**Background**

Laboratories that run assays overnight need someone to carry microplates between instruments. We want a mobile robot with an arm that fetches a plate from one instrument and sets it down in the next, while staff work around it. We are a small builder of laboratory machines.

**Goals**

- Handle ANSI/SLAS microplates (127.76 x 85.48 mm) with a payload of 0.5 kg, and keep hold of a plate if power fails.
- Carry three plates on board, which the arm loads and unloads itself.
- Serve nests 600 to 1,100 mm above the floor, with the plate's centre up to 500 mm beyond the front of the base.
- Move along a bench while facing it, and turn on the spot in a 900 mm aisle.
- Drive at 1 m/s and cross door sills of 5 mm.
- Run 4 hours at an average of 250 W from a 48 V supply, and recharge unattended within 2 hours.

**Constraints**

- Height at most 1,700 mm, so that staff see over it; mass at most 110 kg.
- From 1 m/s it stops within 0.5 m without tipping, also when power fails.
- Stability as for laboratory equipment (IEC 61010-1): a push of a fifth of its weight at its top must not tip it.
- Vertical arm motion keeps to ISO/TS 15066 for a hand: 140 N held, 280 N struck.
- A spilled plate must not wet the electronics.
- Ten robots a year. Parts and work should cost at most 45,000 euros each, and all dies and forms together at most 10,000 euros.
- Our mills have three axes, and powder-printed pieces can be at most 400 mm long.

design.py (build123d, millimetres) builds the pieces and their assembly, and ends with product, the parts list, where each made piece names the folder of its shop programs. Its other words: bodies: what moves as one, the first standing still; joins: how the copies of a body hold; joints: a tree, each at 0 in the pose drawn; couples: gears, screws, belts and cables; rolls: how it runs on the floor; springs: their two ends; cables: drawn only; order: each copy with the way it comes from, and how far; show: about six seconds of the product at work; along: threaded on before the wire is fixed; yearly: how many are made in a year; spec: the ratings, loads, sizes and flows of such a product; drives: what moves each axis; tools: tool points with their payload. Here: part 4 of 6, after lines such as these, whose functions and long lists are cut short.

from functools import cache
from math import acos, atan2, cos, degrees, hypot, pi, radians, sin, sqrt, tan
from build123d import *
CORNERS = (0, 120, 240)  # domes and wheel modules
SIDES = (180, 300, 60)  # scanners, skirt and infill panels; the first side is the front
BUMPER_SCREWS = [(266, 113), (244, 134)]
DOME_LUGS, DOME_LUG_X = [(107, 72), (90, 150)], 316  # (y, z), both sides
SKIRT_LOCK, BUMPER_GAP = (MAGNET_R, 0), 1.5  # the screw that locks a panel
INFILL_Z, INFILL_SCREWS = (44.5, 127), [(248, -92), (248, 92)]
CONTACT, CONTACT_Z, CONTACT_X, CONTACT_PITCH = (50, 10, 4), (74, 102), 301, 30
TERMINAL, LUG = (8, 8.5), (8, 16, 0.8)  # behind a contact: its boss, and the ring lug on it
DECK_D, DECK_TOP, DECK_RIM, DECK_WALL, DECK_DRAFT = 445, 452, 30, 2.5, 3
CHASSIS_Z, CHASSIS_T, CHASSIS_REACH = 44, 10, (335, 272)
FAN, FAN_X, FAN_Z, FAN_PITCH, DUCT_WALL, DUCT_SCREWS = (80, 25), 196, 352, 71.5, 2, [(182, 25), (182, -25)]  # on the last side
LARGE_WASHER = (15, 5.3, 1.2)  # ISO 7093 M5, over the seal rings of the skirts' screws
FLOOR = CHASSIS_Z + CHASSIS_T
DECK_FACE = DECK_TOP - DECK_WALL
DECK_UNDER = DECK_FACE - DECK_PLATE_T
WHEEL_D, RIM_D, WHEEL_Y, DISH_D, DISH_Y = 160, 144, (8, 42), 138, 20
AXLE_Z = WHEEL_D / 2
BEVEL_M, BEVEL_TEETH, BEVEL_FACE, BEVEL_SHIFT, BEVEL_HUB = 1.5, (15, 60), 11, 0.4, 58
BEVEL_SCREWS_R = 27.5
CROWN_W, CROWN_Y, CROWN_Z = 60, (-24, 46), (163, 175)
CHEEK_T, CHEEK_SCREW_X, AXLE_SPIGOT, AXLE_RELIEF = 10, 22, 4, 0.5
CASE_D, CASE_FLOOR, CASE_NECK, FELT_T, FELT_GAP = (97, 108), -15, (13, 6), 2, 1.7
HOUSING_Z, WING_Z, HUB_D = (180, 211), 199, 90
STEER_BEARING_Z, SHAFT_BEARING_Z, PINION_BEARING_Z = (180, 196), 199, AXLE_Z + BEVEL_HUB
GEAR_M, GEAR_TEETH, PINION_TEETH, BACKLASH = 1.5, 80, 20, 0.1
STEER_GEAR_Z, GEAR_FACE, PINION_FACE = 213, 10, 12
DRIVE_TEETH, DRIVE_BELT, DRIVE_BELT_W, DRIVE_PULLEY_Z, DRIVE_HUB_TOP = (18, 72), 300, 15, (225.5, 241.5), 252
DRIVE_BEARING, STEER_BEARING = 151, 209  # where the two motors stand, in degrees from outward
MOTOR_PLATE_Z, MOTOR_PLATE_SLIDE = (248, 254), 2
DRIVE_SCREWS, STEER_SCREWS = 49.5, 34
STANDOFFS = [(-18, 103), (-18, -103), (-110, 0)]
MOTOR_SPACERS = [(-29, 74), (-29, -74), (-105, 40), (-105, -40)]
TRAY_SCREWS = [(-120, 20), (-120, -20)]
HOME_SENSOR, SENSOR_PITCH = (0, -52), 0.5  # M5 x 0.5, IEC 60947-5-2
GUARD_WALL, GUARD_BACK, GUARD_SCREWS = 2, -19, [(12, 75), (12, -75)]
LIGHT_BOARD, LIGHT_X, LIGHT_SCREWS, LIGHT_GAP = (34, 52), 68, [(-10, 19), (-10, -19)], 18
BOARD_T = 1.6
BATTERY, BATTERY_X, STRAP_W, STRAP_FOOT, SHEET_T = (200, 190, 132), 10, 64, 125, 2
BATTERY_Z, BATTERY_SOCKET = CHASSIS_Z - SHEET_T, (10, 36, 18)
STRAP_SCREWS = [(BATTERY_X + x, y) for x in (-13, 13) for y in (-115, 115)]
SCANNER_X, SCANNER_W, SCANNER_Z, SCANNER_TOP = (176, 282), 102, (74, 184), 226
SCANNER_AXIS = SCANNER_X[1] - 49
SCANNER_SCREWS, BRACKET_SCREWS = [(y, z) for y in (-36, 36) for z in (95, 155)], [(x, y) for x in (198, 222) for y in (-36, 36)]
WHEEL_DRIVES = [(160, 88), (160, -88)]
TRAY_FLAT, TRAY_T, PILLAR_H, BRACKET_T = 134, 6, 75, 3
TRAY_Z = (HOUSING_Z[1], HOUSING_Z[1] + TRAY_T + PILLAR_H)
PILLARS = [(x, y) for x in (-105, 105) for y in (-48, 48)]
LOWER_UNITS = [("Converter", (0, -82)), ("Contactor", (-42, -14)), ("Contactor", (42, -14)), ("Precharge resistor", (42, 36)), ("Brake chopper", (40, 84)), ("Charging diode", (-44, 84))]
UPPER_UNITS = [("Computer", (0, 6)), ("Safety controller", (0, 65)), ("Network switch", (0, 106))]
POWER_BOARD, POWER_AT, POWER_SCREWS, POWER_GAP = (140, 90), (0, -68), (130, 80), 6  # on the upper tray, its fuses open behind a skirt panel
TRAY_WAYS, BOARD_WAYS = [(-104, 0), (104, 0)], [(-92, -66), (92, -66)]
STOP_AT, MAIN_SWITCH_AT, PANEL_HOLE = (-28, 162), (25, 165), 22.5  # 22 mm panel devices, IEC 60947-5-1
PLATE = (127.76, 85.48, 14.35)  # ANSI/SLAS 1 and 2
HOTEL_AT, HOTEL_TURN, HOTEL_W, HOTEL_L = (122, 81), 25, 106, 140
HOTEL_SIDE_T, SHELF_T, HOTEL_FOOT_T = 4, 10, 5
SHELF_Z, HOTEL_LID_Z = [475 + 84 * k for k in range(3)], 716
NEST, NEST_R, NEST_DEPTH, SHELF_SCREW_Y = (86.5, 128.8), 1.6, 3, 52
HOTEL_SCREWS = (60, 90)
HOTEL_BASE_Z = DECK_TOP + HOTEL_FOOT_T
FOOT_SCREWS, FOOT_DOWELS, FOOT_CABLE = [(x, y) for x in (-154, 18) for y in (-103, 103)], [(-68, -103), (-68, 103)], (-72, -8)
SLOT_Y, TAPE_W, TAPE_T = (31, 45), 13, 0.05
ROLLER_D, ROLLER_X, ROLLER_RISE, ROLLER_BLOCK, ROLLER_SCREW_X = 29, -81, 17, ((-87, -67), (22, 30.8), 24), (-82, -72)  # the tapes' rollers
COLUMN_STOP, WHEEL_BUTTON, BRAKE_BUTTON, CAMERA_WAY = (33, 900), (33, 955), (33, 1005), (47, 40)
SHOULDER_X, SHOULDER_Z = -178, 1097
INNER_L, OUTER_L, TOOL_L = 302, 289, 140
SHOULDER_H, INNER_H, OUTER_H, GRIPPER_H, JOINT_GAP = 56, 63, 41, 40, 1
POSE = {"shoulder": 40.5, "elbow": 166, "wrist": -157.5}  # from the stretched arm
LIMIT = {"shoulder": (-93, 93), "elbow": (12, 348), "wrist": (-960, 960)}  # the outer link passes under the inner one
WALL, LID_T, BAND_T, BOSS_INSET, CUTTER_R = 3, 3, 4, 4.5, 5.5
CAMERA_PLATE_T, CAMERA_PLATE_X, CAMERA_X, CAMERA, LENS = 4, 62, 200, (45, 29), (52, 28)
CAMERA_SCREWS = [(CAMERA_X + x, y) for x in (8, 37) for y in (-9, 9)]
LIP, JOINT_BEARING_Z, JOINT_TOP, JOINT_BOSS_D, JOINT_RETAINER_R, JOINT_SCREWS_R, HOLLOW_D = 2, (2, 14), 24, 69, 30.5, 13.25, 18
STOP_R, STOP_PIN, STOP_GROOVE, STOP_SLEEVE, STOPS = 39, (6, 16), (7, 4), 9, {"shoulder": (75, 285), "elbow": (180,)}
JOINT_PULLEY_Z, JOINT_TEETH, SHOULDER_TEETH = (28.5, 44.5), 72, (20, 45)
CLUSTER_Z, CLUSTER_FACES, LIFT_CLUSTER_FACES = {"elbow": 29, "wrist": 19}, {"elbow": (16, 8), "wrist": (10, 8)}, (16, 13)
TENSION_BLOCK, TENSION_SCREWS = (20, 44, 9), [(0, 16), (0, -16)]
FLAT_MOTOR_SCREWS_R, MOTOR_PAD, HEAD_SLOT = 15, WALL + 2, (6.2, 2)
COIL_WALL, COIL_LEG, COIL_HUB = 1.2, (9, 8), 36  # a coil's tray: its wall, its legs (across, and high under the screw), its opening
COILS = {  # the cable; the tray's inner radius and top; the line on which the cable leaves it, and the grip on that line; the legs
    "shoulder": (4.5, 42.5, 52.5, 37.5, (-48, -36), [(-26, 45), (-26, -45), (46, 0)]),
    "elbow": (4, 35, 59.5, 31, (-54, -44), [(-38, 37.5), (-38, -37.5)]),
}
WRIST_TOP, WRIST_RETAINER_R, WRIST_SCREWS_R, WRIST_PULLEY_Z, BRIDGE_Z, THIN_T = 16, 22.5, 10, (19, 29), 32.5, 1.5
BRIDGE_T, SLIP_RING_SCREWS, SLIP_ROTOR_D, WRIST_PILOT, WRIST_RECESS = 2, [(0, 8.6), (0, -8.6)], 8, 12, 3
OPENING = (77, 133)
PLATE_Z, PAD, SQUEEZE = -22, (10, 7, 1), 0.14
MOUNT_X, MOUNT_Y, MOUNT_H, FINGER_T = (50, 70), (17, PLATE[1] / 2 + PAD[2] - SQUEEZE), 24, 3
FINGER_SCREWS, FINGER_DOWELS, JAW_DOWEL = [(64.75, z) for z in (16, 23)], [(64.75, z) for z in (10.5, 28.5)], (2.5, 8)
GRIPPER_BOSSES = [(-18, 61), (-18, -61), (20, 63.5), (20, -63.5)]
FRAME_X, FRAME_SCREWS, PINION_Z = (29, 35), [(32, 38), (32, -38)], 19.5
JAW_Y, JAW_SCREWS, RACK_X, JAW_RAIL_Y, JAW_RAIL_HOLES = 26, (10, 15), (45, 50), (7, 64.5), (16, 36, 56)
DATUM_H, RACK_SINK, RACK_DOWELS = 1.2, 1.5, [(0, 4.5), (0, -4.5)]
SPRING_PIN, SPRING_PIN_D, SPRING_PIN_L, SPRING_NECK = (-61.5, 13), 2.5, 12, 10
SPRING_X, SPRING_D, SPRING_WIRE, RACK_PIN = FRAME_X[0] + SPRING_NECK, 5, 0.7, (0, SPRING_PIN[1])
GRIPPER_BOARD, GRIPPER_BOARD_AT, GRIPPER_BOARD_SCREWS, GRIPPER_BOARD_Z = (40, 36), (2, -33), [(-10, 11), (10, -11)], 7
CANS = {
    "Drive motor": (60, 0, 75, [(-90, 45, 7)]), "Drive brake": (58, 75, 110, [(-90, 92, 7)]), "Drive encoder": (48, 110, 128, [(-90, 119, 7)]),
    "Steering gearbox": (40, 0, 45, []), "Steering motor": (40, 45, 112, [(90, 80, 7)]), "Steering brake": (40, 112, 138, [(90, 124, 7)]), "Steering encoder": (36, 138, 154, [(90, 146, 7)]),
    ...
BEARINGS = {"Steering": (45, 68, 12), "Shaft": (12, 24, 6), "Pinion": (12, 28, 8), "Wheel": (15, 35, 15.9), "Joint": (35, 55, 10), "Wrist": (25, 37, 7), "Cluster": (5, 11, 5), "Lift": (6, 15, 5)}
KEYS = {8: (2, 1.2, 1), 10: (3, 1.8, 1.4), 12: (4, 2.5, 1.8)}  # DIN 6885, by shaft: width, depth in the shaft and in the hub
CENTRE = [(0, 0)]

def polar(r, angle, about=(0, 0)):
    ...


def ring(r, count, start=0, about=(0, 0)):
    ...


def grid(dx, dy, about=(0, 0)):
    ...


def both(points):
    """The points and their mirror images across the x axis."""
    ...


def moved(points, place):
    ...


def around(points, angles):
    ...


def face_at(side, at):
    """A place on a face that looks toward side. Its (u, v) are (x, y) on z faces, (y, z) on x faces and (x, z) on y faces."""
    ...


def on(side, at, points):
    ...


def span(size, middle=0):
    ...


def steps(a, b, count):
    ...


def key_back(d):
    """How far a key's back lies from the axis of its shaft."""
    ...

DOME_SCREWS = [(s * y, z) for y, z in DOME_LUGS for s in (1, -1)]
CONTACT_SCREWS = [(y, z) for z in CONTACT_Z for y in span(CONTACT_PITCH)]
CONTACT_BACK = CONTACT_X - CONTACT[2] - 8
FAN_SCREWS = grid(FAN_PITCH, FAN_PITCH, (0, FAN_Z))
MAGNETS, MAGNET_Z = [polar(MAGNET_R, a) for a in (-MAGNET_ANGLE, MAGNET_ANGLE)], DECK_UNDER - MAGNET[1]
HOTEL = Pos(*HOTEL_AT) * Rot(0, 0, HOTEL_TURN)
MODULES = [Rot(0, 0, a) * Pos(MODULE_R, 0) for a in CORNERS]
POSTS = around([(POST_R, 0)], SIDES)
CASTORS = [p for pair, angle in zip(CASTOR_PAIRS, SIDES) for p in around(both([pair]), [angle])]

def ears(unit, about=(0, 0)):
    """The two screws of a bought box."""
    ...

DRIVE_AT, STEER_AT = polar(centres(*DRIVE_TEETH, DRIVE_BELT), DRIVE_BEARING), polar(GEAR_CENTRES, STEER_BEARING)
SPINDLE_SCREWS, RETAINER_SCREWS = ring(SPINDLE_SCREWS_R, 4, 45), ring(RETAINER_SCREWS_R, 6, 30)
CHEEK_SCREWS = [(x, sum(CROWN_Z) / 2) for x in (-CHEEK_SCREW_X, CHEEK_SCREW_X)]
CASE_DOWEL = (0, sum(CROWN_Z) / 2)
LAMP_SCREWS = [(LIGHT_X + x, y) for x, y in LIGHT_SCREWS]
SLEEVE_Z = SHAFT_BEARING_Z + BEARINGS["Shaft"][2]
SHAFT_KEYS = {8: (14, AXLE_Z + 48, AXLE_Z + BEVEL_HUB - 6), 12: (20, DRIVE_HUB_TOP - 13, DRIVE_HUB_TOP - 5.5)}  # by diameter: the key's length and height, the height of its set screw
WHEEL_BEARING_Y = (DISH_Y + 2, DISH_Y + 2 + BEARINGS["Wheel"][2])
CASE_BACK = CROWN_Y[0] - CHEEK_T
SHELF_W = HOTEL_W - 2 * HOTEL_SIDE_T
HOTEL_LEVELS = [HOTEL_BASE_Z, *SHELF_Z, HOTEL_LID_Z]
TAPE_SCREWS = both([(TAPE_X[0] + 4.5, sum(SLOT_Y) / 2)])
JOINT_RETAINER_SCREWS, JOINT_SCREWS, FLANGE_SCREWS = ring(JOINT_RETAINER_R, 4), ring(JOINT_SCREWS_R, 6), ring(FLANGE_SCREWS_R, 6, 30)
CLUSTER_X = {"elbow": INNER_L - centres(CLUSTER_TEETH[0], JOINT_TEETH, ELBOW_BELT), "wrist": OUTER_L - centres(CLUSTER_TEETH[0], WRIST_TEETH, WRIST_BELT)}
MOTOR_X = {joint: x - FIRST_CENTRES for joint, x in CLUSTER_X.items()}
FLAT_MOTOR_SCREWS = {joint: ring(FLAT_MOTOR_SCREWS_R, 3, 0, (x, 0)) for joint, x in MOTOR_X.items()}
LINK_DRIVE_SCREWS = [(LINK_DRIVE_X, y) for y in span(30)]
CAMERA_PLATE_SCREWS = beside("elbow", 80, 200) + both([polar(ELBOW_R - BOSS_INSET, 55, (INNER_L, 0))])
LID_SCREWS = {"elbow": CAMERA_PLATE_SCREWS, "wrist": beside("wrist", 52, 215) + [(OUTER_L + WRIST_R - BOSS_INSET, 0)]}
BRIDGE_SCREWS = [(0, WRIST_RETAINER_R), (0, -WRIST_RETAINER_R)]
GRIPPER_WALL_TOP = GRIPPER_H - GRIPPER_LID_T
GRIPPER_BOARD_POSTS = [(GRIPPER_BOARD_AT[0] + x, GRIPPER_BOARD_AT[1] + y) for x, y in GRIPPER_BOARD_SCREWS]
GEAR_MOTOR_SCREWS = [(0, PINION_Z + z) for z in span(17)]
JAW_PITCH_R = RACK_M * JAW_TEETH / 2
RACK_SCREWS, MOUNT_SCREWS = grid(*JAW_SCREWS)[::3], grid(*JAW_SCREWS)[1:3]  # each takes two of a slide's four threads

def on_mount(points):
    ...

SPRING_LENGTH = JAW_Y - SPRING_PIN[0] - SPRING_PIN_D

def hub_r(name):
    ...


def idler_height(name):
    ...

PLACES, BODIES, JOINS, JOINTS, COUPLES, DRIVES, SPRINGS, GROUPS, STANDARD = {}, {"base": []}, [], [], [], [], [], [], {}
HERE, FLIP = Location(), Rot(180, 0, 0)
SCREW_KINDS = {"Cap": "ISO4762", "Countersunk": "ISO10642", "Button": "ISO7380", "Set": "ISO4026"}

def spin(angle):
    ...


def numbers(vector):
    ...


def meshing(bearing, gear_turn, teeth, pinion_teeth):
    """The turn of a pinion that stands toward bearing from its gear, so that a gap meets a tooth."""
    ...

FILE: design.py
class Bench:
    """A sub-assembly: where it lies in the robot, the body that it moves with, and its steps in order."""

    def __init__(self, name, place=HERE, body="base", steps=None):
        self.name, self.place, self.body, self.steps = name, place, body, [] if steps is None else steps

    def at(self, place=HERE, body=None):
        return Bench(self.name, self.place * place, body or self.body, self.steps)

    def aside(self, name):
        return Bench(name, self.place, self.body)

    def point(self, *xyz):
        return numbers((self.place * Pos(*xyz)).position)

    def way(self, side):
        tip = Vector(*(float(side[0] + "1") * (side[1] == axis) for axis in "xyz")) if isinstance(side, str) else Vector(side)
        return numbers((self.place * Pos(tip)).position - self.place.position)

    def step(self, copies, side, travel):
        self.steps.append({"put": copies, "from": self.way(side), "travel": travel} if self.steps else {"put": copies})
        return copies

    def copy(self, piece, place=HERE, body=None):
        PLACES.setdefault(piece, []).append(self.place * place)
        name = f"{piece}-{len(PLACES[piece])}"
        BODIES.setdefault(body or self.body, []).append(name)
        return name

    def put(self, piece, place=HERE, side="+z", travel=60):
        return self.step([self.copy(piece, place)], side, travel)[0]

    def several(self, piece, places, side="+z", travel=60):
        return self.step([self.copy(piece, place) for place in places], side, travel)

    def unit(self, parts, side="+z", travel=60):
        """The parts of one bought unit: (piece, place, body)."""
        return self.step([self.copy(*part) for part in parts], side, travel)

    def bearing(self, kind, z, inner, outer, side, travel=45):
        return self.unit([(f"{kind} bearing inner ring", Pos(0, 0, z), inner), (f"{kind} bearing outer ring", Pos(0, 0, z), outer)], side, travel)

    def screws(self, kind, m, length, side, at, points, sunk=0):
        piece = f"{kind} screw M{m}x{length}"
        STANDARD[piece] = {"bought": f"{SCREW_KINDS[kind]} M{m}x{length}"}
        return self.several(piece, on(side, at, points), side, length + sunk + 3)

    def wind(self, piece, place=HERE, how="wound"):
        """An endless belt isn't wound, but laid over its pulleys while their slots are slack"""
        self.steps.append({"put": [name := self.copy(piece, place)], "in_place": how})
        return name

    def take(self, other, side="+z", travel=60):
        GROUPS.append({"group": other.name, "steps": other.steps})
        self.step(["@" + other.name], side, travel)

    def joint(self, name, parent, kind="hinge", side="+z", **more):
        JOINTS.append({"name": name, "type": kind, "on": parent, "moves": more.pop("moves", name), "at": self.point(0, 0, 0), "axis": self.way(side), **more})


def join(a, b, how):
    JOINS.append([a, b, how])


def seated(rings, shaft):
    """Inner rings on a k5 seat."""
    for bearing in rings:
        join(bearing, shaft, "press")


def couple(follows, drive, between, **how):
    COUPLES.append({"follows": follows, "drive": drive, "between": between, **how})


def drive(joint, by, rated, peak, speed, **more):
    """peak: at the current limit that is set in the amplifier."""
    DRIVES.append({"joint": joint, "by": by, "rated": rated, "peak": peak, "speed": speed, **more})


def travel(joint):
    return [end - POSE[joint] for end in LIMIT[joint]]


UNFOLDED, AHEAD = {"elbow": travel("elbow")[0]}, {"shoulder": -POSE["shoulder"], "wrist": -180 - POSE["wrist"]}


def motor_pulley(bench, piece, side="+z"):
    pulley = bench.put(piece, side=side, travel=30)
    bench.screws("Set", 3, 4, "+x", hub_r(piece) - 0.5, [(0, -3.7)])
    return pulley


def keyed(bench, d, piece, place, side, screw):
    """A key in the drive shaft, the hub over it, and the set screw on the key's back."""
    length, z, screw_z = SHAFT_KEYS[d]
    bench.put(f"Key {KEYS[d][0]}x{length}", Pos(0, 0, z), "+x", 10)
    hub = bench.put(piece, place, side, 30)
    bench.screws("Set", 4, screw, "+x", key_back(d) + screw, [(0, screw_z)])
    return hub


def bush(bench, name, place, host):
    join(bench.at(place).put(f"{name} bush", travel=20), host, "press")


def wheel_module(k):
    n, turn = k + 1, -CORNERS[k]
    steer, wheel, shaft = f"steer {n}", f"wheel {n}", f"drive shaft {n}"
    module = Bench(f"wheel module {n}", MODULES[k])
    fork = module.at(spin(turn), steer)
    axle = Pos(0, 0, AXLE_Z) * Rot(-90, 0, 0)

    rolling = fork.at(axle, wheel).aside(f"wheel {n} on its axle")
    hub = rolling.put("Wheel hub")
    join(tread := rolling.put("Tread", travel=40), hub, "press")
    join(rolling.bearing("Wheel", WHEEL_BEARING_Y[0], steer, wheel, "-z")[1], hub, "press")
    crown_wheel = rolling.put("Bevel gear", HERE, "-z", 30)
    rolling.screws("Cap", 4, 16, "-z", DISH_Y - 6, ring(BEVEL_SCREWS_R, 4, 45))
    rolling.at(body=steer).put("Axle", HERE, "-z")

    top = HOUSING_Z[1]
    module.put("Module housing")
    inner = [module.bearing("Steering", STEER_BEARING_Z[1], steer, "base", "-z")[0]]
    module.put("Steering spacer", Pos(0, 0, STEER_BEARING_Z[0] + BEARINGS["Steering"][2]), "-z")
    pivot = module.aside(f"spindle {n}")
    spindle = pivot.at(spin(turn), steer).put("Spindle")
    inner.append(pivot.bearing("Steering", STEER_BEARING_Z[0], steer, "base", "+z")[0])  # pressed onto the bare spindle, down to its shoulder
    module.take(pivot, "-z", 45)  # pressed in flush, against a flat anvil that reaches the upper inner ring through the housing's lip
    seated(inner, spindle)
    module.put("Steering retainer", Pos(0, 0, HOUSING_Z[0] - 3), "-z")
    module.screws("Countersunk", 3, 10, "-z", HOUSING_Z[0] - 3, RETAINER_SCREWS)
    module.put("Home sensor", Pos(*HOME_SENSOR, top + 1), "-z", 30)
    module.put("Sensor nut", Pos(*HOME_SENSOR, WING_Z) * FLIP, "-z", 20)
    lamp_z = WING_Z - LIGHT_GAP
    module.several("Spacer 3x18", [Pos(*p, lamp_z) for p in LAMP_SCREWS], "-z")
    module.put("Light board", Pos(LIGHT_X, 0, lamp_z) * FLIP, "-z")
    module.screws("Cap", 3, 30, "-z", lamp_z - BOARD_T, LAMP_SCREWS)

    upper = fork.bearing("Shaft", SHAFT_BEARING_Z, shaft, steer, "+z")[0]
    fork.put("Fork crown", HERE, "-z")
    fork.screws("Cap", 4, 16, "-z", CROWN_Z[0] + 4.5, SPINDLE_SCREWS)
    shaft_turn = 90 + 180 / BEVEL_TEETH[0]
    upright = fork.at(spin(shaft_turn), shaft)
    drive_shaft = upright.put("Drive shaft", HERE, "-z", 100)
    seated([upper, fork.bearing("Pinion", PINION_BEARING_Z, shaft, steer, "-z")[0]], drive_shaft)
    bevel_pinion = keyed(upright, 8, "Bevel pinion", Pos(0, 0, AXLE_Z), "-z", 4)
    case = fork.put("Gear case", Pos(0, CASE_BACK, AXLE_Z) * Rot(90, 180, 0), "-z", 65)
    join(fork.put("Dowel 6x16", face_at("+y", CASE_BACK + 1)(*CASE_DOWEL), "-y", 20), case, "press")
    fork.screws("Cap", 5, 20, "-y", CASE_BACK, CHEEK_SCREWS)
    join(fork.put("Felt ring", axle * Pos(0, 0, DISH_Y - FELT_GAP), "+y", 10), case, "glue")
    fork.take(rolling, "+y", 80)  # with 20 g of grease in the case
    fork.screws("Cap", 6, 25, "-y", CASE_BACK, [(0, AXLE_Z)])
    outside = CROWN_Y[1] + CHEEK_T
    fork.put("Fork cheek", Pos(0, outside, AXLE_Z) * Rot(90, 0, 0), "+y", 20)
    fork.screws("Cap", 5, 20, "+y", outside, CHEEK_SCREWS)
    fork.screws("Cap", 6, 25, "+y", outside, [(0, AXLE_Z)])

    module.several("Module standoff", [Pos(*p, FLOOR) for p in STANDOFFS], "-z")
    module.screws("Countersunk", 8, 25, "+z", top, STANDOFFS)
    steering_gear = fork.put("Steering gear")
    fork.screws("Cap", 4, 20, "+z", STEER_GEAR_Z + GEAR_FACE / 2, SPINDLE_SCREWS)
    driving = fork.at(spin(shaft_turn), shaft)
    driving.put("Gear sleeve", Pos(0, 0, SLEEVE_Z))
    drive_pulley = keyed(driving, 12, "Drive pulley", HERE, "+z", 5)
    module.several("Motor spacer", [Pos(*p, top) for p in MOTOR_SPACERS])
    module.put("Motor plate")
    face, belt_z = MOTOR_PLATE_Z[1], DRIVE_PULLEY_Z[0] + 0.5
    module.screws("Cap", 5, 55, "+z", face, MOTOR_SPACERS)

    motors = {}
    for name, at, parts, m, pattern in (("drive", DRIVE_AT, ("Drive motor", "Drive brake", "Drive encoder"), 5, DRIVE_SCREWS), ("steering", STEER_AT, ("Steering gearbox", "Steering motor", "Steering brake", "Steering encoder"), 3, STEER_SCREWS)):
        rotor, phase = f"{name} rotor {n}", spin(-meshing(STEER_BEARING, turn, GEAR_TEETH, PINION_TEETH))
        motor = module.at(Pos(*at, face) * FLIP).aside(f"{name} motor {n}")
        copies = motor.unit([(part, HERE, "base") for part in parts] + [(f"{name.capitalize()} rotor", phase, rotor)])
        if name == "drive":
            small = motor_pulley(motor.at(phase * Pos(0, 0, face - belt_z - DRIVE_BELT_W), rotor), "Drive motor pulley")
        else:
            geared = motor.at(phase * Pos(0, 0, face - STEER_GEAR_Z + 1) * FLIP, rotor)
            small = geared.put("Pinion", HERE, "-z")
            geared.screws("Set", 4, 4, "+x", key_back(10) + 4, [(0, 1.5 * PINION_FACE)])
        module.take(motor)
        module.screws("Cap", m, 12, "+z", face + 7, grid(pattern, pattern, at))
        module.at(Pos(*at, face)).joint(rotor, "base")
        motors[name] = (rotor, small, [copies[0], copies[-1]])

    module.at(Pos(0, 0, WING_Z)).joint(steer, "base")
    rolling.at(Pos(0, 0, sum(WHEEL_Y) / 2)).joint(wheel, steer)
    module.at(Pos(0, 0, WING_Z)).joint(shaft, steer)  # with the drive motor still, steering rolls the wheel a quarter as far, and the controller makes up for it
    couple(shaft, wheel, [bevel_pinion, crown_wheel], ratio=-BEVEL_TEETH[1] / BEVEL_TEETH[0])
    couple(motors["drive"][0], shaft, [motors["drive"][1], drive_pulley], belt=module.wind("Drive belt", Pos(0, 0, belt_z)))
    module.put("Gear guard")
    module.screws("Cap", 4, 10, "+z", top + 3, GUARD_SCREWS)
    couple(motors["steering"][0], steer, [motors["steering"][1], steering_gear], ratio=-GEAR_TEETH / PINION_TEETH)
    drive(wheel, motors["drive"][2], 9.5, 15, 790, brake=True, **{"with": steer})  # 0.64 N m x 16; the brake gives 0.25 x 16 = 4 N m
    drive(steer, motors["steering"][2], 11, 20, 180, brake=True)  # 0.32 N m x 40; the brake gives 10 N m, of which a braked wheel asks 2.3
    return module, [wheel, tread]


def corner_cover(k):
    corner = Bench(f"corner cover {k + 1}", spin(CORNERS[k]))
    join(corner.put("Bumper left"), corner.put("Bumper right", HERE, "-y"), "glue")
    dome = corner.put("Dome", HERE, "-x")
    corner.several("Tapping screw 2.9x9.5", on("-x", DOME_LUG_X - 3, DOME_SCREWS), "-x", 12)
    join(corner.put("Diffuser", HERE, "-x"), dome, "glue")
    return corner


def skirt(k, magnets):
    side = Bench(f"skirt {k + 1}", spin(SIDES[k]))
    panel = side.put("Vent panel" if SIDES[k] == SIDES[-1] else "Skirt panel")
    join(rail := side.put("Skirt rail", HERE, "-x"), panel, "glue")
    for keeper, magnet in zip(side.several("Keeper", on("+z", MAGNET_Z, MAGNETS), travel=10), magnets):
        join(keeper, rail, "glue")
        join(keeper, magnet, "magnet")
    for flap, angle in (("Flap left", -60), ("Flap right", 60)):
        join(side.at(spin(angle)).put(flap, HERE, "+x"), panel, "glue")
    return side


def boxes(bench, units):
    for unit, at in units:
        bench.put(unit, Pos(*at))
        bench.screws("Cap", 4, 8, "+z", 3, ears(unit, at))


def panel_device(bench, head, thickness, body="Contact block"):
    bench.put(head, travel=30)
    bench.put(body, Pos(0, 0, -thickness), "-z", 20)


TERMINAL_X = CONTACT_X - CONTACT[2] - TERMINAL[1]
LUGS = [Location(Plane((TERMINAL_X, 0, z), (0, s, 0), (-1, 0, 0))) for z, s in zip(CONTACT_Z, (-1, 1))]


def base():
    robot = Bench("robot")
    robot.put("Chassis plate")
    for angle in SIDES:
        side = robot.at(spin(angle))
        side.put("Scanner bracket")
        side.screws("Cap", 5, 12, "+z", FLOOR + BRACKET_T, BRACKET_SCREWS)
        side.unit([("Scanner", HERE, None), ("Scanner hood", Pos(SCANNER_AXIS, 0), None)], "+x")
        side.screws("Cap", 5, 10, "-x", SCANNER_X[0] - BRACKET_T, SCANNER_SCREWS)
        boxes(side.at(Pos(0, 0, FLOOR)), [("Wheel drive", at) for at in WHEEL_DRIVES])
        if angle == SIDES[0]:
            front = side.aside("charging panel")
            front.put("Contact panel")
            front.several("Charging contact", [Location(Plane((CONTACT_X - CONTACT[2], 0, z), (0, 1, 0), (1, 0, 0))) for z in CONTACT_Z], "+x")
            front.screws("Cap", 3, 8, "-x", CONTACT_BACK + 3, CONTACT_SCREWS)
            front.several("Ring lug", LUGS, "-x", 10)
            front.screws("Button", 4, 6, "-x", TERMINAL_X - LUG[2], [(0, z) for z in CONTACT_Z])
            side.take(front, "+x")
        else:
            side.put("Infill panel", HERE, "+x")
        side.screws("Cap", 4, 12, "+z", FLOOR + 4, INFILL_SCREWS)
    robot.several("Deck post", [Pos(*p, FLOOR) for p in POSTS])
    robot.screws("Countersunk", 8, 25, "-z", CHASSIS_Z, POSTS)
    for at in CASTORS:
        robot.unit([(part, Pos(*at), None) for part in ("Castor body", "Castor ball")], "-z", 15)
    wheels = []
    for k, place in enumerate(MODULES):
        module, wheel = wheel_module(k)
        wheels.append(wheel)
        robot.at(place).take(module, "+x", 240)
        robot.at(place).screws("Countersunk", 8, 25, "-z", CHASSIS_Z, STANDOFFS)

    lower, upper = (robot.at(Pos(0, 0, z + TRAY_T)) for z in TRAY_Z)
    trays = [lower.put("Lower tray", Pos(0, 0, -TRAY_T), travel=240)]
    lower.screws("Cap", 4, 16, "+z", 0, [p for place in MODULES for p in moved(TRAY_SCREWS, place)])
    for at in TRAY_WAYS:
        bush(lower, "Tray", Pos(*at), trays[0])
    boxes(lower, LOWER_UNITS)
    lower.several("Tray pillar", [Pos(*p) for p in PILLARS])
    trays.append(upper.put("Upper tray", Pos(0, 0, -TRAY_T), travel=150))
    upper.screws("Cap", 4, 12, "+z", 0, PILLARS)
    for at in TRAY_WAYS + BOARD_WAYS:
        bush(upper, "Tray", Pos(*at), trays[1])
    upper.several("Spacer 3x6", [Pos(*p) for p in grid(*POWER_SCREWS, POWER_AT)])
    upper.put("Power board", Pos(*POWER_AT, POWER_GAP))
    upper.screws("Cap", 3, 12, "+z", POWER_GAP + BOARD_T, grid(*POWER_SCREWS, POWER_AT))
    boxes(upper, UPPER_UNITS)

    deck = robot.put("Deck plate")
    robot.screws("Countersunk", 8, 25, "+z", DECK_FACE, POSTS)
    for dowel in robot.several("Dowel 6x20", [Pos(*p, DECK_UNDER + 2) for p in FOOT_DOWELS]):
        join(dowel, deck, "press")
    bush(robot, "Foot", Pos(*FOOT_CABLE, DECK_UNDER) * FLIP, deck)
    magnets = [robot.at(spin(angle)).several("Magnet", on("+z", DECK_UNDER, MAGNETS), "-z", 10) for angle in SIDES]
    robot.screws("Countersunk", 4, 16, "+z", DECK_FACE, around(MAGNETS, SIDES))
    rear = robot.at(spin(SIDES[-1]))
    rear.put("Fan duct", HERE, "+x", 80)
    rear.screws("Cap", 4, 12, "-z", DECK_UNDER - 5, DUCT_SCREWS)
    rear.put("Fan", HERE, "-y", 85)
    rear.screws("Cap", 4, 12, "+x", FAN_X + 4, FAN_SCREWS, 45)
    top = Bench("deck cover")
    cover = top.put("Deck cover")  # the skirts' three screws hold it down
    panel_device(top.at(Pos(*STOP_AT, DECK_TOP)), "Stop button", DECK_WALL)
    panel_device(top.at(Pos(*MAIN_SWITCH_AT, DECK_TOP)), "Main switch", DECK_WALL, "Isolator")
    robot.take(top, travel=80)
    robot.put("Cable gland", Pos(*CAMERA_WAY, DECK_TOP), travel=20)
    join(robot.put("Foot seal", Pos(0, 0, DECK_FACE), travel=10), cover, "glue")
    return robot, wheels, magnets


def close_base(robot, magnets):
    """The battery and the covers go on last, and come off again with the arm and the hotel in place."""
    bay = robot.at(Pos(BATTERY_X, 0, BATTERY_Z)).aside("battery")
    bay.put("Battery tray", Pos(0, 0, -SHEET_T))
    bay.put("Battery")
    bay.put("Battery strap", travel=150)
    robot.take(bay, "-z", 150)  # with the robot on a stand; a lift truck's forks go under the steel chassis
    robot.screws("Button", 5, 12, "-z", BATTERY_Z - SHEET_T, STRAP_SCREWS)
    for k, angle in enumerate(CORNERS):
        robot.at(spin(angle)).take(corner_cover(k), "+x", 200)
        robot.at(spin(angle)).screws("Button", 4, 16, "-z", CHASSIS_Z - 6, both(BUMPER_SCREWS))
    for k, angle in enumerate(SIDES):
        robot.at(spin(angle)).take(skirt(k, magnets[k]), "+x", 200)
        lock = robot.at(spin(angle) * Pos(*SKIRT_LOCK))
        lock.put("Seal ring 5x3", Pos(0, 0, DECK_FACE), travel=20)
        lock.put("Large washer 5", Pos(0, 0, DECK_TOP), travel=20)
        lock.screws("Button", 5, 40, "+z", DECK_TOP + LARGE_WASHER[2], CENTRE)


def hotel(robot):
    rack = robot.at(HOTEL)
    rack.several("Seal ring 4x3", [Pos(*p, DECK_FACE) for p in grid(*HOTEL_SCREWS)], travel=20)
    rack.put("Hotel foot", Pos(0, 0, DECK_TOP))
    rack.put("Hotel base", Pos(0, 0, HOTEL_BASE_Z))
    rack.screws("Countersunk", 4, 25, "+z", HOTEL_BASE_Z + SHELF_T, grid(*HOTEL_SCREWS))
    shelves = []
    for side, x, lie in (("-x", -1, Rot(90, -90, 0)), ("+x", 1, Rot(90, 90, 0))):
        rack.put("Hotel side", Pos(x * SHELF_W / 2, 0) * lie, side, 20)
        if not shelves:
            shelves = rack.several("Hotel shelf", [Pos(0, 0, z) for z in SHELF_Z], "+x", 20)
            rack.put("Hotel lid", Pos(0, 0, HOTEL_LID_Z), "+x", 20)
        rack.screws("Countersunk", 3, 12, side, x * HOTEL_W / 2, [(y, z + 3.5) for z in HOTEL_LEVELS for y in span(2 * SHELF_SCREW_Y)])
    for colour, z, shelf in zip(("Black", "White", "Clear"), SHELF_Z, shelves):
        plate = rack.copy(f"{colour} microplate", Pos(0, 0, z + SHELF_T - NEST_DEPTH) * spin(90))
        rack.steps.append({"put": [plate], "path": [[0, 0, 8], [160 * v for v in rack.way("+y")]]})
        join(plate, shelf, "rests")


SHOULDER = Pos(SHOULDER_X, 0, SHOULDER_Z) * spin(180)
INNER = SHOULDER * spin(POSE["shoulder"]) * Pos(0, 0, -JOINT_GAP - INNER_H)
OUTER = INNER * Pos(INNER_L, 0) * spin(POSE["elbow"]) * Pos(0, 0, -JOINT_GAP - OUTER_H)
GRIPPER = OUTER * Pos(OUTER_L, 0) * spin(POSE["wrist"]) * Pos(0, 0, -JOINT_GAP - GRIPPER_H)
JAW_RANGE = [(opening - PLATE[1]) / 2 for opening in OPENING]
DROP, LIFT_CLEAR = 30, 12  # how far a plate goes down out of the open jaws; how far the fingers rise from one that they have set down


def gripper():
    hand = Bench("gripper", GRIPPER, "gripper")
    works = hand.aside("gripper works")
    frame = works.put("Gripper frame")
    across = works.at(Location(Plane((0, 0, PINION_Z), (0, 1, 0), (1, 0, 0))))  # x across the gripper, y up, z forward
    motor = across.at(Pos(0, 0, FRAME_X[0])).unit([("Gripper motor", HERE, None), ("Gripper rotor", spin(90), "jaw pinion")], "-z")
    works.screws("Cap", 2, 6, "+x", FRAME_X[1] - 2.5, GEAR_MOTOR_SCREWS)
    racks, jaws = [], [across.at(spin(turn)) for turn in (0, 180)]
    for jaw, name in zip(jaws, ("left jaw", "right jaw")):
        jaw.unit([("Jaw rail", Pos(0, 0, FRAME_X[1]), None), ("Jaw slide", Pos(JAW_Y, 0, FRAME_X[1]), name)])
        jaw.screws("Cap", 3, 10, "-z", FRAME_X[0], [(x, 0) for x in JAW_RAIL_HOLES])
    turning = across.at(Pos(0, 0, RACK_X[0]) * spin(90), "jaw pinion")
    pinion = turning.put("Jaw pinion", travel=20)
    turning.screws("Set", 3, 4, "+x", 5.5, [(0, -3.5)])
    for jaw, name in zip(jaws, ("left jaw", "right jaw")):
        slide = jaw.at(Pos(JAW_Y, 0), name)
        racks.append(slide.put("Jaw rack", Pos(0, 0, RACK_X[0]), travel=20))
        slide.screws("Cap", 3, 6, "+z", RACK_X[1] - RACK_SINK, RACK_SCREWS)
        for dowel in slide.several("Dowel 2.5x8", [Pos(*p, RACK_X[0]) for p in RACK_DOWELS], travel=10):
            join(dowel, racks[-1], "press")
        jaw.at(Pos(JAW_Y, 0, FRAME_X[1] + 3)).joint(name, "gripper", "slide", "+x", range=JAW_RANGE, after={"plate": DROP})
        join(jaw.put("Spring pin", Pos(*SPRING_PIN, FRAME_X[0]), travel=20), frame, "press")
        join(jaw.at(body=name).put("Spring pin", Pos(JAW_Y, SPRING_PIN[1], SPRING_X + SPRING_NECK) * FLIP, travel=20), racks[-1], "press")
        coil = jaw.at(Pos(SPRING_PIN[0] + SPRING_PIN_D / 2, SPRING_PIN[1], SPRING_X))
        SPRINGS.append({"copy": coil.put("Jaw spring", Rot(0, 90, 0), "+y", 20), "from": ["gripper", coil.point(0, 0, 0)], "to": [name, coil.point(SPRING_LENGTH, 0, 0)]})
    across.at(Pos(0, 0, FRAME_X[0])).joint("jaw pinion", "gripper")
    couple("jaw pinion", "left jaw", [pinion, racks[0]], ratio=-degrees(1 / JAW_PITCH_R))
    couple("right jaw", "jaw pinion", [racks[1], pinion], ratio=-radians(JAW_PITCH_R))
    drive("left jaw", motor, 50, 60, 100)  # 0.6 N m at 12 mm opens both jaws against their springs; in closing it adds 13 N to a spring's 10

    hand.put("Gripper body")
    hand.put("Gripper board", Pos(*GRIPPER_BOARD_AT, GRIPPER_BOARD_Z))
    hand.screws("Cap", 2.5, 6, "+z", GRIPPER_BOARD_Z + BOARD_T, GRIPPER_BOARD_POSTS)
    hand.take(works)
    hand.screws("Countersunk", 3, 8, "-z", 0, FRAME_SCREWS)
    for jaw, name, s in zip(jaws, ("left jaw", "right jaw"), (1, -1)):
        mount = Bench(hand.name, jaw.place * Pos(JAW_Y, 0, MOUNT_X[0]), name, hand.steps)
        holder = mount.put("Finger mount", travel=30)
        mount.screws("Cap", 3, 20, "+z", MOUNT_X[1] - MOUNT_X[0] - 7.5, MOUNT_SCREWS)
        for dowel in mount.several("Dowel 2.5x8", on("+x", MOUNT_Y[1] - JAW_Y + FINGER_T - JAW_DOWEL[1], on_mount(FINGER_DOWELS)), "+x", 10):
            join(dowel, holder, "press")
        moving, out, within = hand.at(body=name), "+y" if s > 0 else "-y", "-y" if s > 0 else "+y"
        finger = moving.put("Finger", Pos(0, s * (MOUNT_Y[1] + FINGER_T / 2) + FINGER_T / 2) * Rot(90, 0, 0), out, 10)
        moving.screws("Button", 3, 8, out, s * (MOUNT_Y[1] + FINGER_T), FINGER_SCREWS)
        join(moving.put("Finger pad", face_at(within, s * MOUNT_Y[1])(TOOL_L, PLATE_Z + 9), within, 10), finger, "glue")
    lid_ = hand.aside("gripper lid")
    lid_.put("Gripper lid", Pos(0, 0, GRIPPER_WALL_TOP))
    lid_.put("Wrist shaft", Pos(0, 0, GRIPPER_H + JOINT_GAP))
    lid_.screws("Countersunk", 3, 10, "-z", GRIPPER_WALL_TOP, ring(WRIST_SCREWS_R, 4, 45))
    return hand, lid_


def hang_cluster(bench, name, piece, spacer, bearing, faces, m, length, front=1):
    """A cluster pulley on its bearings and its screw; bench stands on the face that carries it."""
    width, top = BEARINGS[bearing][2], sum(faces) - m
    wheel = bench.aside(name + " pulley")
    pulley = wheel.at(body=name).put(piece)
    for z in (top - width, *range((front - 1) * width, -1, -width)):
        join(wheel.bearing(bearing, z, bench.body, name, "-z")[1], pulley, "press")
        if z == top - width:
            wheel.put(spacer, Pos(0, 0, front * width), "-z")
    bench.take(wheel, travel=30)
    bench.screws("Cap", m, length, "+z", top, CENTRE)
    bench.joint(name, bench.body)
    return pulley


def begin_link(bench, piece):
    """A link with its amplifier, whose screws go in from below."""
    shell = bench.put(piece)
    bench.put("Link drive", Pos(0, 0, WALL))
    bench.screws("Countersunk", 3, 8, "-z", 0, LINK_DRIVE_SCREWS)
    return shell


def link_drive(arm, joint, wheel, rated, peak):
    """Motor, cluster and both belts in a link."""
    name, level, faces = joint.capitalize(), CLUSTER_Z[joint], CLUSTER_FACES[joint]
    first, rotor = level + faces[0] + 1, f"{joint} rotor"
    motor = arm.at(Pos(MOTOR_X[joint], 0)).aside(f"{joint} motor")
    face = Pos(0, 0, MOTOR_PAD + CANS[f"{name} motor"][2])
    parts = motor.unit([(f"{name} motor", face, None), (f"{name} rotor", face, rotor)])
    small = motor_pulley(motor.at(Pos(0, 0, first), rotor), "Motor pulley")
    arm.take(motor)
    arm.screws("Button", 3, 8, "-z", HEAD_SLOT[1], FLAT_MOTOR_SCREWS[joint])
    post_ = arm.at(Pos(CLUSTER_X[joint], 0, level))
    post_.put("Tension block")
    cluster_ = hang_cluster(post_, f"{joint} cluster", f"{name} cluster", f"{name} spacer", "Cluster", faces, 5, 5 * round(sum(faces) / 5))
    couple(f"{joint} cluster", joint, [cluster_, wheel], belt=arm.wind(f"{name} belt", Pos(0, 0, level + 0.5)))
    couple(rotor, f"{joint} cluster", [small, cluster_], belt=arm.wind("Motor belt", Pos(CLUSTER_X[joint], 0, first)))
    post_.screws("Cap", 4, 16, "+z", -1, TENSION_SCREWS, sum(faces))  # tightened with the belts drawn taut
    motor.at(face).joint(rotor, arm.body)
    drive(joint, parts, rated, peak, 720)


def hang_tray(bench, joint, ground):
    """Over a joint's pulley, once its belt is on; bench stands under the bore."""
    bench.put(f"{joint.capitalize()} tray", travel=40)
    bench.screws("Cap", 3, 16, "+z", ground + COIL_LEG[1], COILS[joint][-1], 12)

def carry(link_, host):
    """The hollow shaft by which a link hangs, and the pin that stops it; link_ stands on the link's top."""
    link_.put("Joint shaft", Pos(0, 0, JOINT_GAP))
    link_.screws("Cap", 4, 10, "+z", -4.2, FLANGE_SCREWS)
    join(link_.put("Dowel 6x16", Pos(-STOP_R, 0, JOINT_GAP + STOP_GROOVE[1] - 0.5 - STOP_PIN[1]), travel=20), host, "press")


def joint_stack(bench, joint, host, below):
    """Stops, bearings, the link below and its pulley; bench stands under the bore."""
    for angle in STOPS[joint]:
        stop = bench.at(Pos(*polar(STOP_R, angle)))
        join(pin := stop.put("Dowel 6x16", HERE, "-z", 20), host, "press")
        join(stop.put("Stop sleeve", HERE, "-z", 10), pin, "press")
    for z in JOINT_BEARING_Z:  # pressed one at a time, between a sleeve on the inner ring and an anvil under the link's solid root
        seated(bench.bearing("Joint", z, below.body, bench.body, "+z")[:1], f"Joint shaft-{len(PLACES['Joint shaft'])}")
        if z == LIP:
            bench.take(below, "-z", 45)
            bench.put("Joint spacer", Pos(0, 0, LIP + BEARINGS["Joint"][2]))
    bench.put("Joint retainer", Pos(0, 0, JOINT_TOP))
    bench.screws("Countersunk", 3, 8, "+z", JOINT_TOP + 2, JOINT_RETAINER_SCREWS)
    turning = bench.at(spin(POSE[joint]), below.body)
    pulley = turning.put(f"{joint.capitalize()} pulley")
    turning.screws("Cap", 3, 16, "+z", JOINT_PULLEY_Z[1] - 8, JOINT_SCREWS)
    bush(turning, "Joint", Pos(0, 0, JOINT_PULLEY_Z[1] - 8), pulley)
    bench.at(Pos(0, 0, JOINT_TOP / 2)).joint(joint, bench.body, moves=below.body, range=travel(joint), after=UNFOLDED if joint == "shoulder" else AHEAD)
    return pulley


def links():
    hand, hand_lid = gripper()
    outer = Bench("outer link", OUTER, "outer link")
    forearm = begin_link(outer, "Outer link")
    wrist = outer.at(Pos(OUTER_L, 0))
    for z in (LIP, LIP + BEARINGS["Wrist"][2]):
        wrist.bearing("Wrist", z, "gripper", "outer link", "+z")
    wrist.put("Wrist retainer", Pos(0, 0, WRIST_TOP))
    wrist.take(hand_lid, "-z", 30)
    turning = wrist.at(spin(POSE["wrist"]), "gripper")
    pulley = turning.put("Wrist pulley")
    turning.screws("Cap", 2.5, 16, "+z", WRIST_PULLEY_Z[1], ring(WRIST_SCREWS_R, 4))
    wrist.at(Pos(0, 0, WRIST_TOP / 2)).joint("wrist", "outer link", moves="gripper", range=travel("wrist"), after=UNFOLDED)
    link_drive(outer, "wrist", pulley, 1, 2)  # 0.14 N m x 8
    wrist.several("Spacer 3x15", [Pos(*p, WRIST_TOP + THIN_T) for p in BRIDGE_SCREWS])
    wrist.put("Slip ring bridge", Pos(0, 0, BRIDGE_Z))
    wrist.screws("Button", 3, 25, "+z", BRIDGE_Z + BRIDGE_T, BRIDGE_SCREWS)
    stub = wrist.unit([("Slip ring", HERE, None), ("Slip ring rotor", HERE, "gripper")])[1]
    wrist.screws("Cap", 2, 3, "+z", BRIDGE_Z + BRIDGE_T + 1, SLIP_RING_SCREWS)
    join(stub, "Wrist shaft-1", "glue")  # a dab of silicone, which gives, and lets go when the ring is changed
    wrist.take(hand, "-z", 40)  # plugged to the slip ring's lead on its way up
    outer.at(Pos(OUTER_L, 0) * spin(POSE["wrist"]), "gripper").screws("Countersunk", 3, 10, "+z", -JOINT_GAP, GRIPPER_BOSSES)
    outer.put("Outer lid", Pos(0, 0, OUTER_H - LID_T))
    outer.screws("Countersunk", 3, 10, "+z", OUTER_H, LID_SCREWS["wrist"])
    carry(outer.at(Pos(0, 0, OUTER_H)), forearm)

    inner = Bench("inner link", INNER, "inner link")
    upper_arm = begin_link(inner, "Inner link")
    link_drive(inner, "elbow", joint_stack(inner.at(Pos(INNER_L, 0)), "elbow", upper_arm, outer), 3.3, 6)  # 0.22 N m x 16
    hang_tray(inner.at(Pos(INNER_L, 0)), "elbow", JOINT_TOP)
    inner.put("Inner lid", Pos(0, 0, INNER_H - LID_T))
    eye = inner.at(Pos(0, 0, INNER_H)).aside("camera")
    eye.put("Camera plate")
    seat_ = Pos(0, 0, CAMERA_PLATE_T)
    eye.unit([("Camera", seat_, None), ("Camera mount", seat_, None), ("Lens", seat_ * face_at("+x", CAMERA_X + CAMERA[0])(0, CAMERA[1] / 2), None)])
    eye.screws("Countersunk", 3, 8, "-z", 0, CAMERA_SCREWS)
    inner.take(eye)
    inner.screws("Countersunk", 3, 12, "+z", INNER_H + CAMERA_PLATE_T, CAMERA_PLATE_SCREWS)
    carry(inner.at(Pos(0, 0, INNER_H)), upper_arm)

    shoulder = Bench("shoulder", SHOULDER, "carriage")
    housing = shoulder.put("Shoulder housing")
    return shoulder, joint_stack(shoulder, "shoulder", housing, inner)


def idler(bench, name, piece, length):
    """An idler pulley on its screw; bench stands on the face that carries it."""
    roller = bench.unit([(f"{piece} sleeve", HERE, None), (piece, HERE, name)], travel=20)[1]
    bench.screws("Button", 5, length, "+z", idler_height(piece), CENTRE)
    bench.joint(name, bench.body)
    return roller


def tape_rollers(bench, host_face, name, turn):
    """The two rollers at one end of the column; turn stands their blocks on the foot or hangs them from the cap."""
    (inner, outer), middle = ROLLER_BLOCK[1], sum(SLOT_Y) / 2
    end = bench.at(Pos(0, 0, host_face) * turn)
    for k, (s, out) in enumerate(((1, "+y"), (-1, "-y"))):
        stand = end.put("Roller block", Pos(0, s * (inner + outer) / 2), travel=20)
        axis = end.at(face_at(out, s * middle)(ROLLER_X, ROLLER_RISE))
        join(axis.put("Dowel 6x20", Pos(0, 0, inner + 2 - middle), travel=25), stand, "press")
        body = f"{name} roller {k + 1}"
        axis.at(body=body).put("Tape roller", Pos(0, 0, -TAPE_W / 2 - 0.2), travel=20)
        axis.joint(body, "base")  # it idles under the tape


def tape_ends(bench, side, z):
    """A tape's ends are slotted, and are drawn taut under these washers."""
    for at in TAPE_SCREWS:
        end = bench.at(face_at(side, z)(*at))
        end.put("Washer 3", Pos(0, 0, TAPE_T), travel=10)
        end.screws("Button", 3, 6, "+z", TAPE_T + 0.5, CENTRE)
        if side == "-z":  # behind the tape: these come in through the column's mouth
            end.steps[-2:] = [{"put": step["put"], "path": [[0, 0, -20], [0, -at[1], 0], [-20, 0, 0], [0, 100, 0]]} for step in end.steps[-2:]]
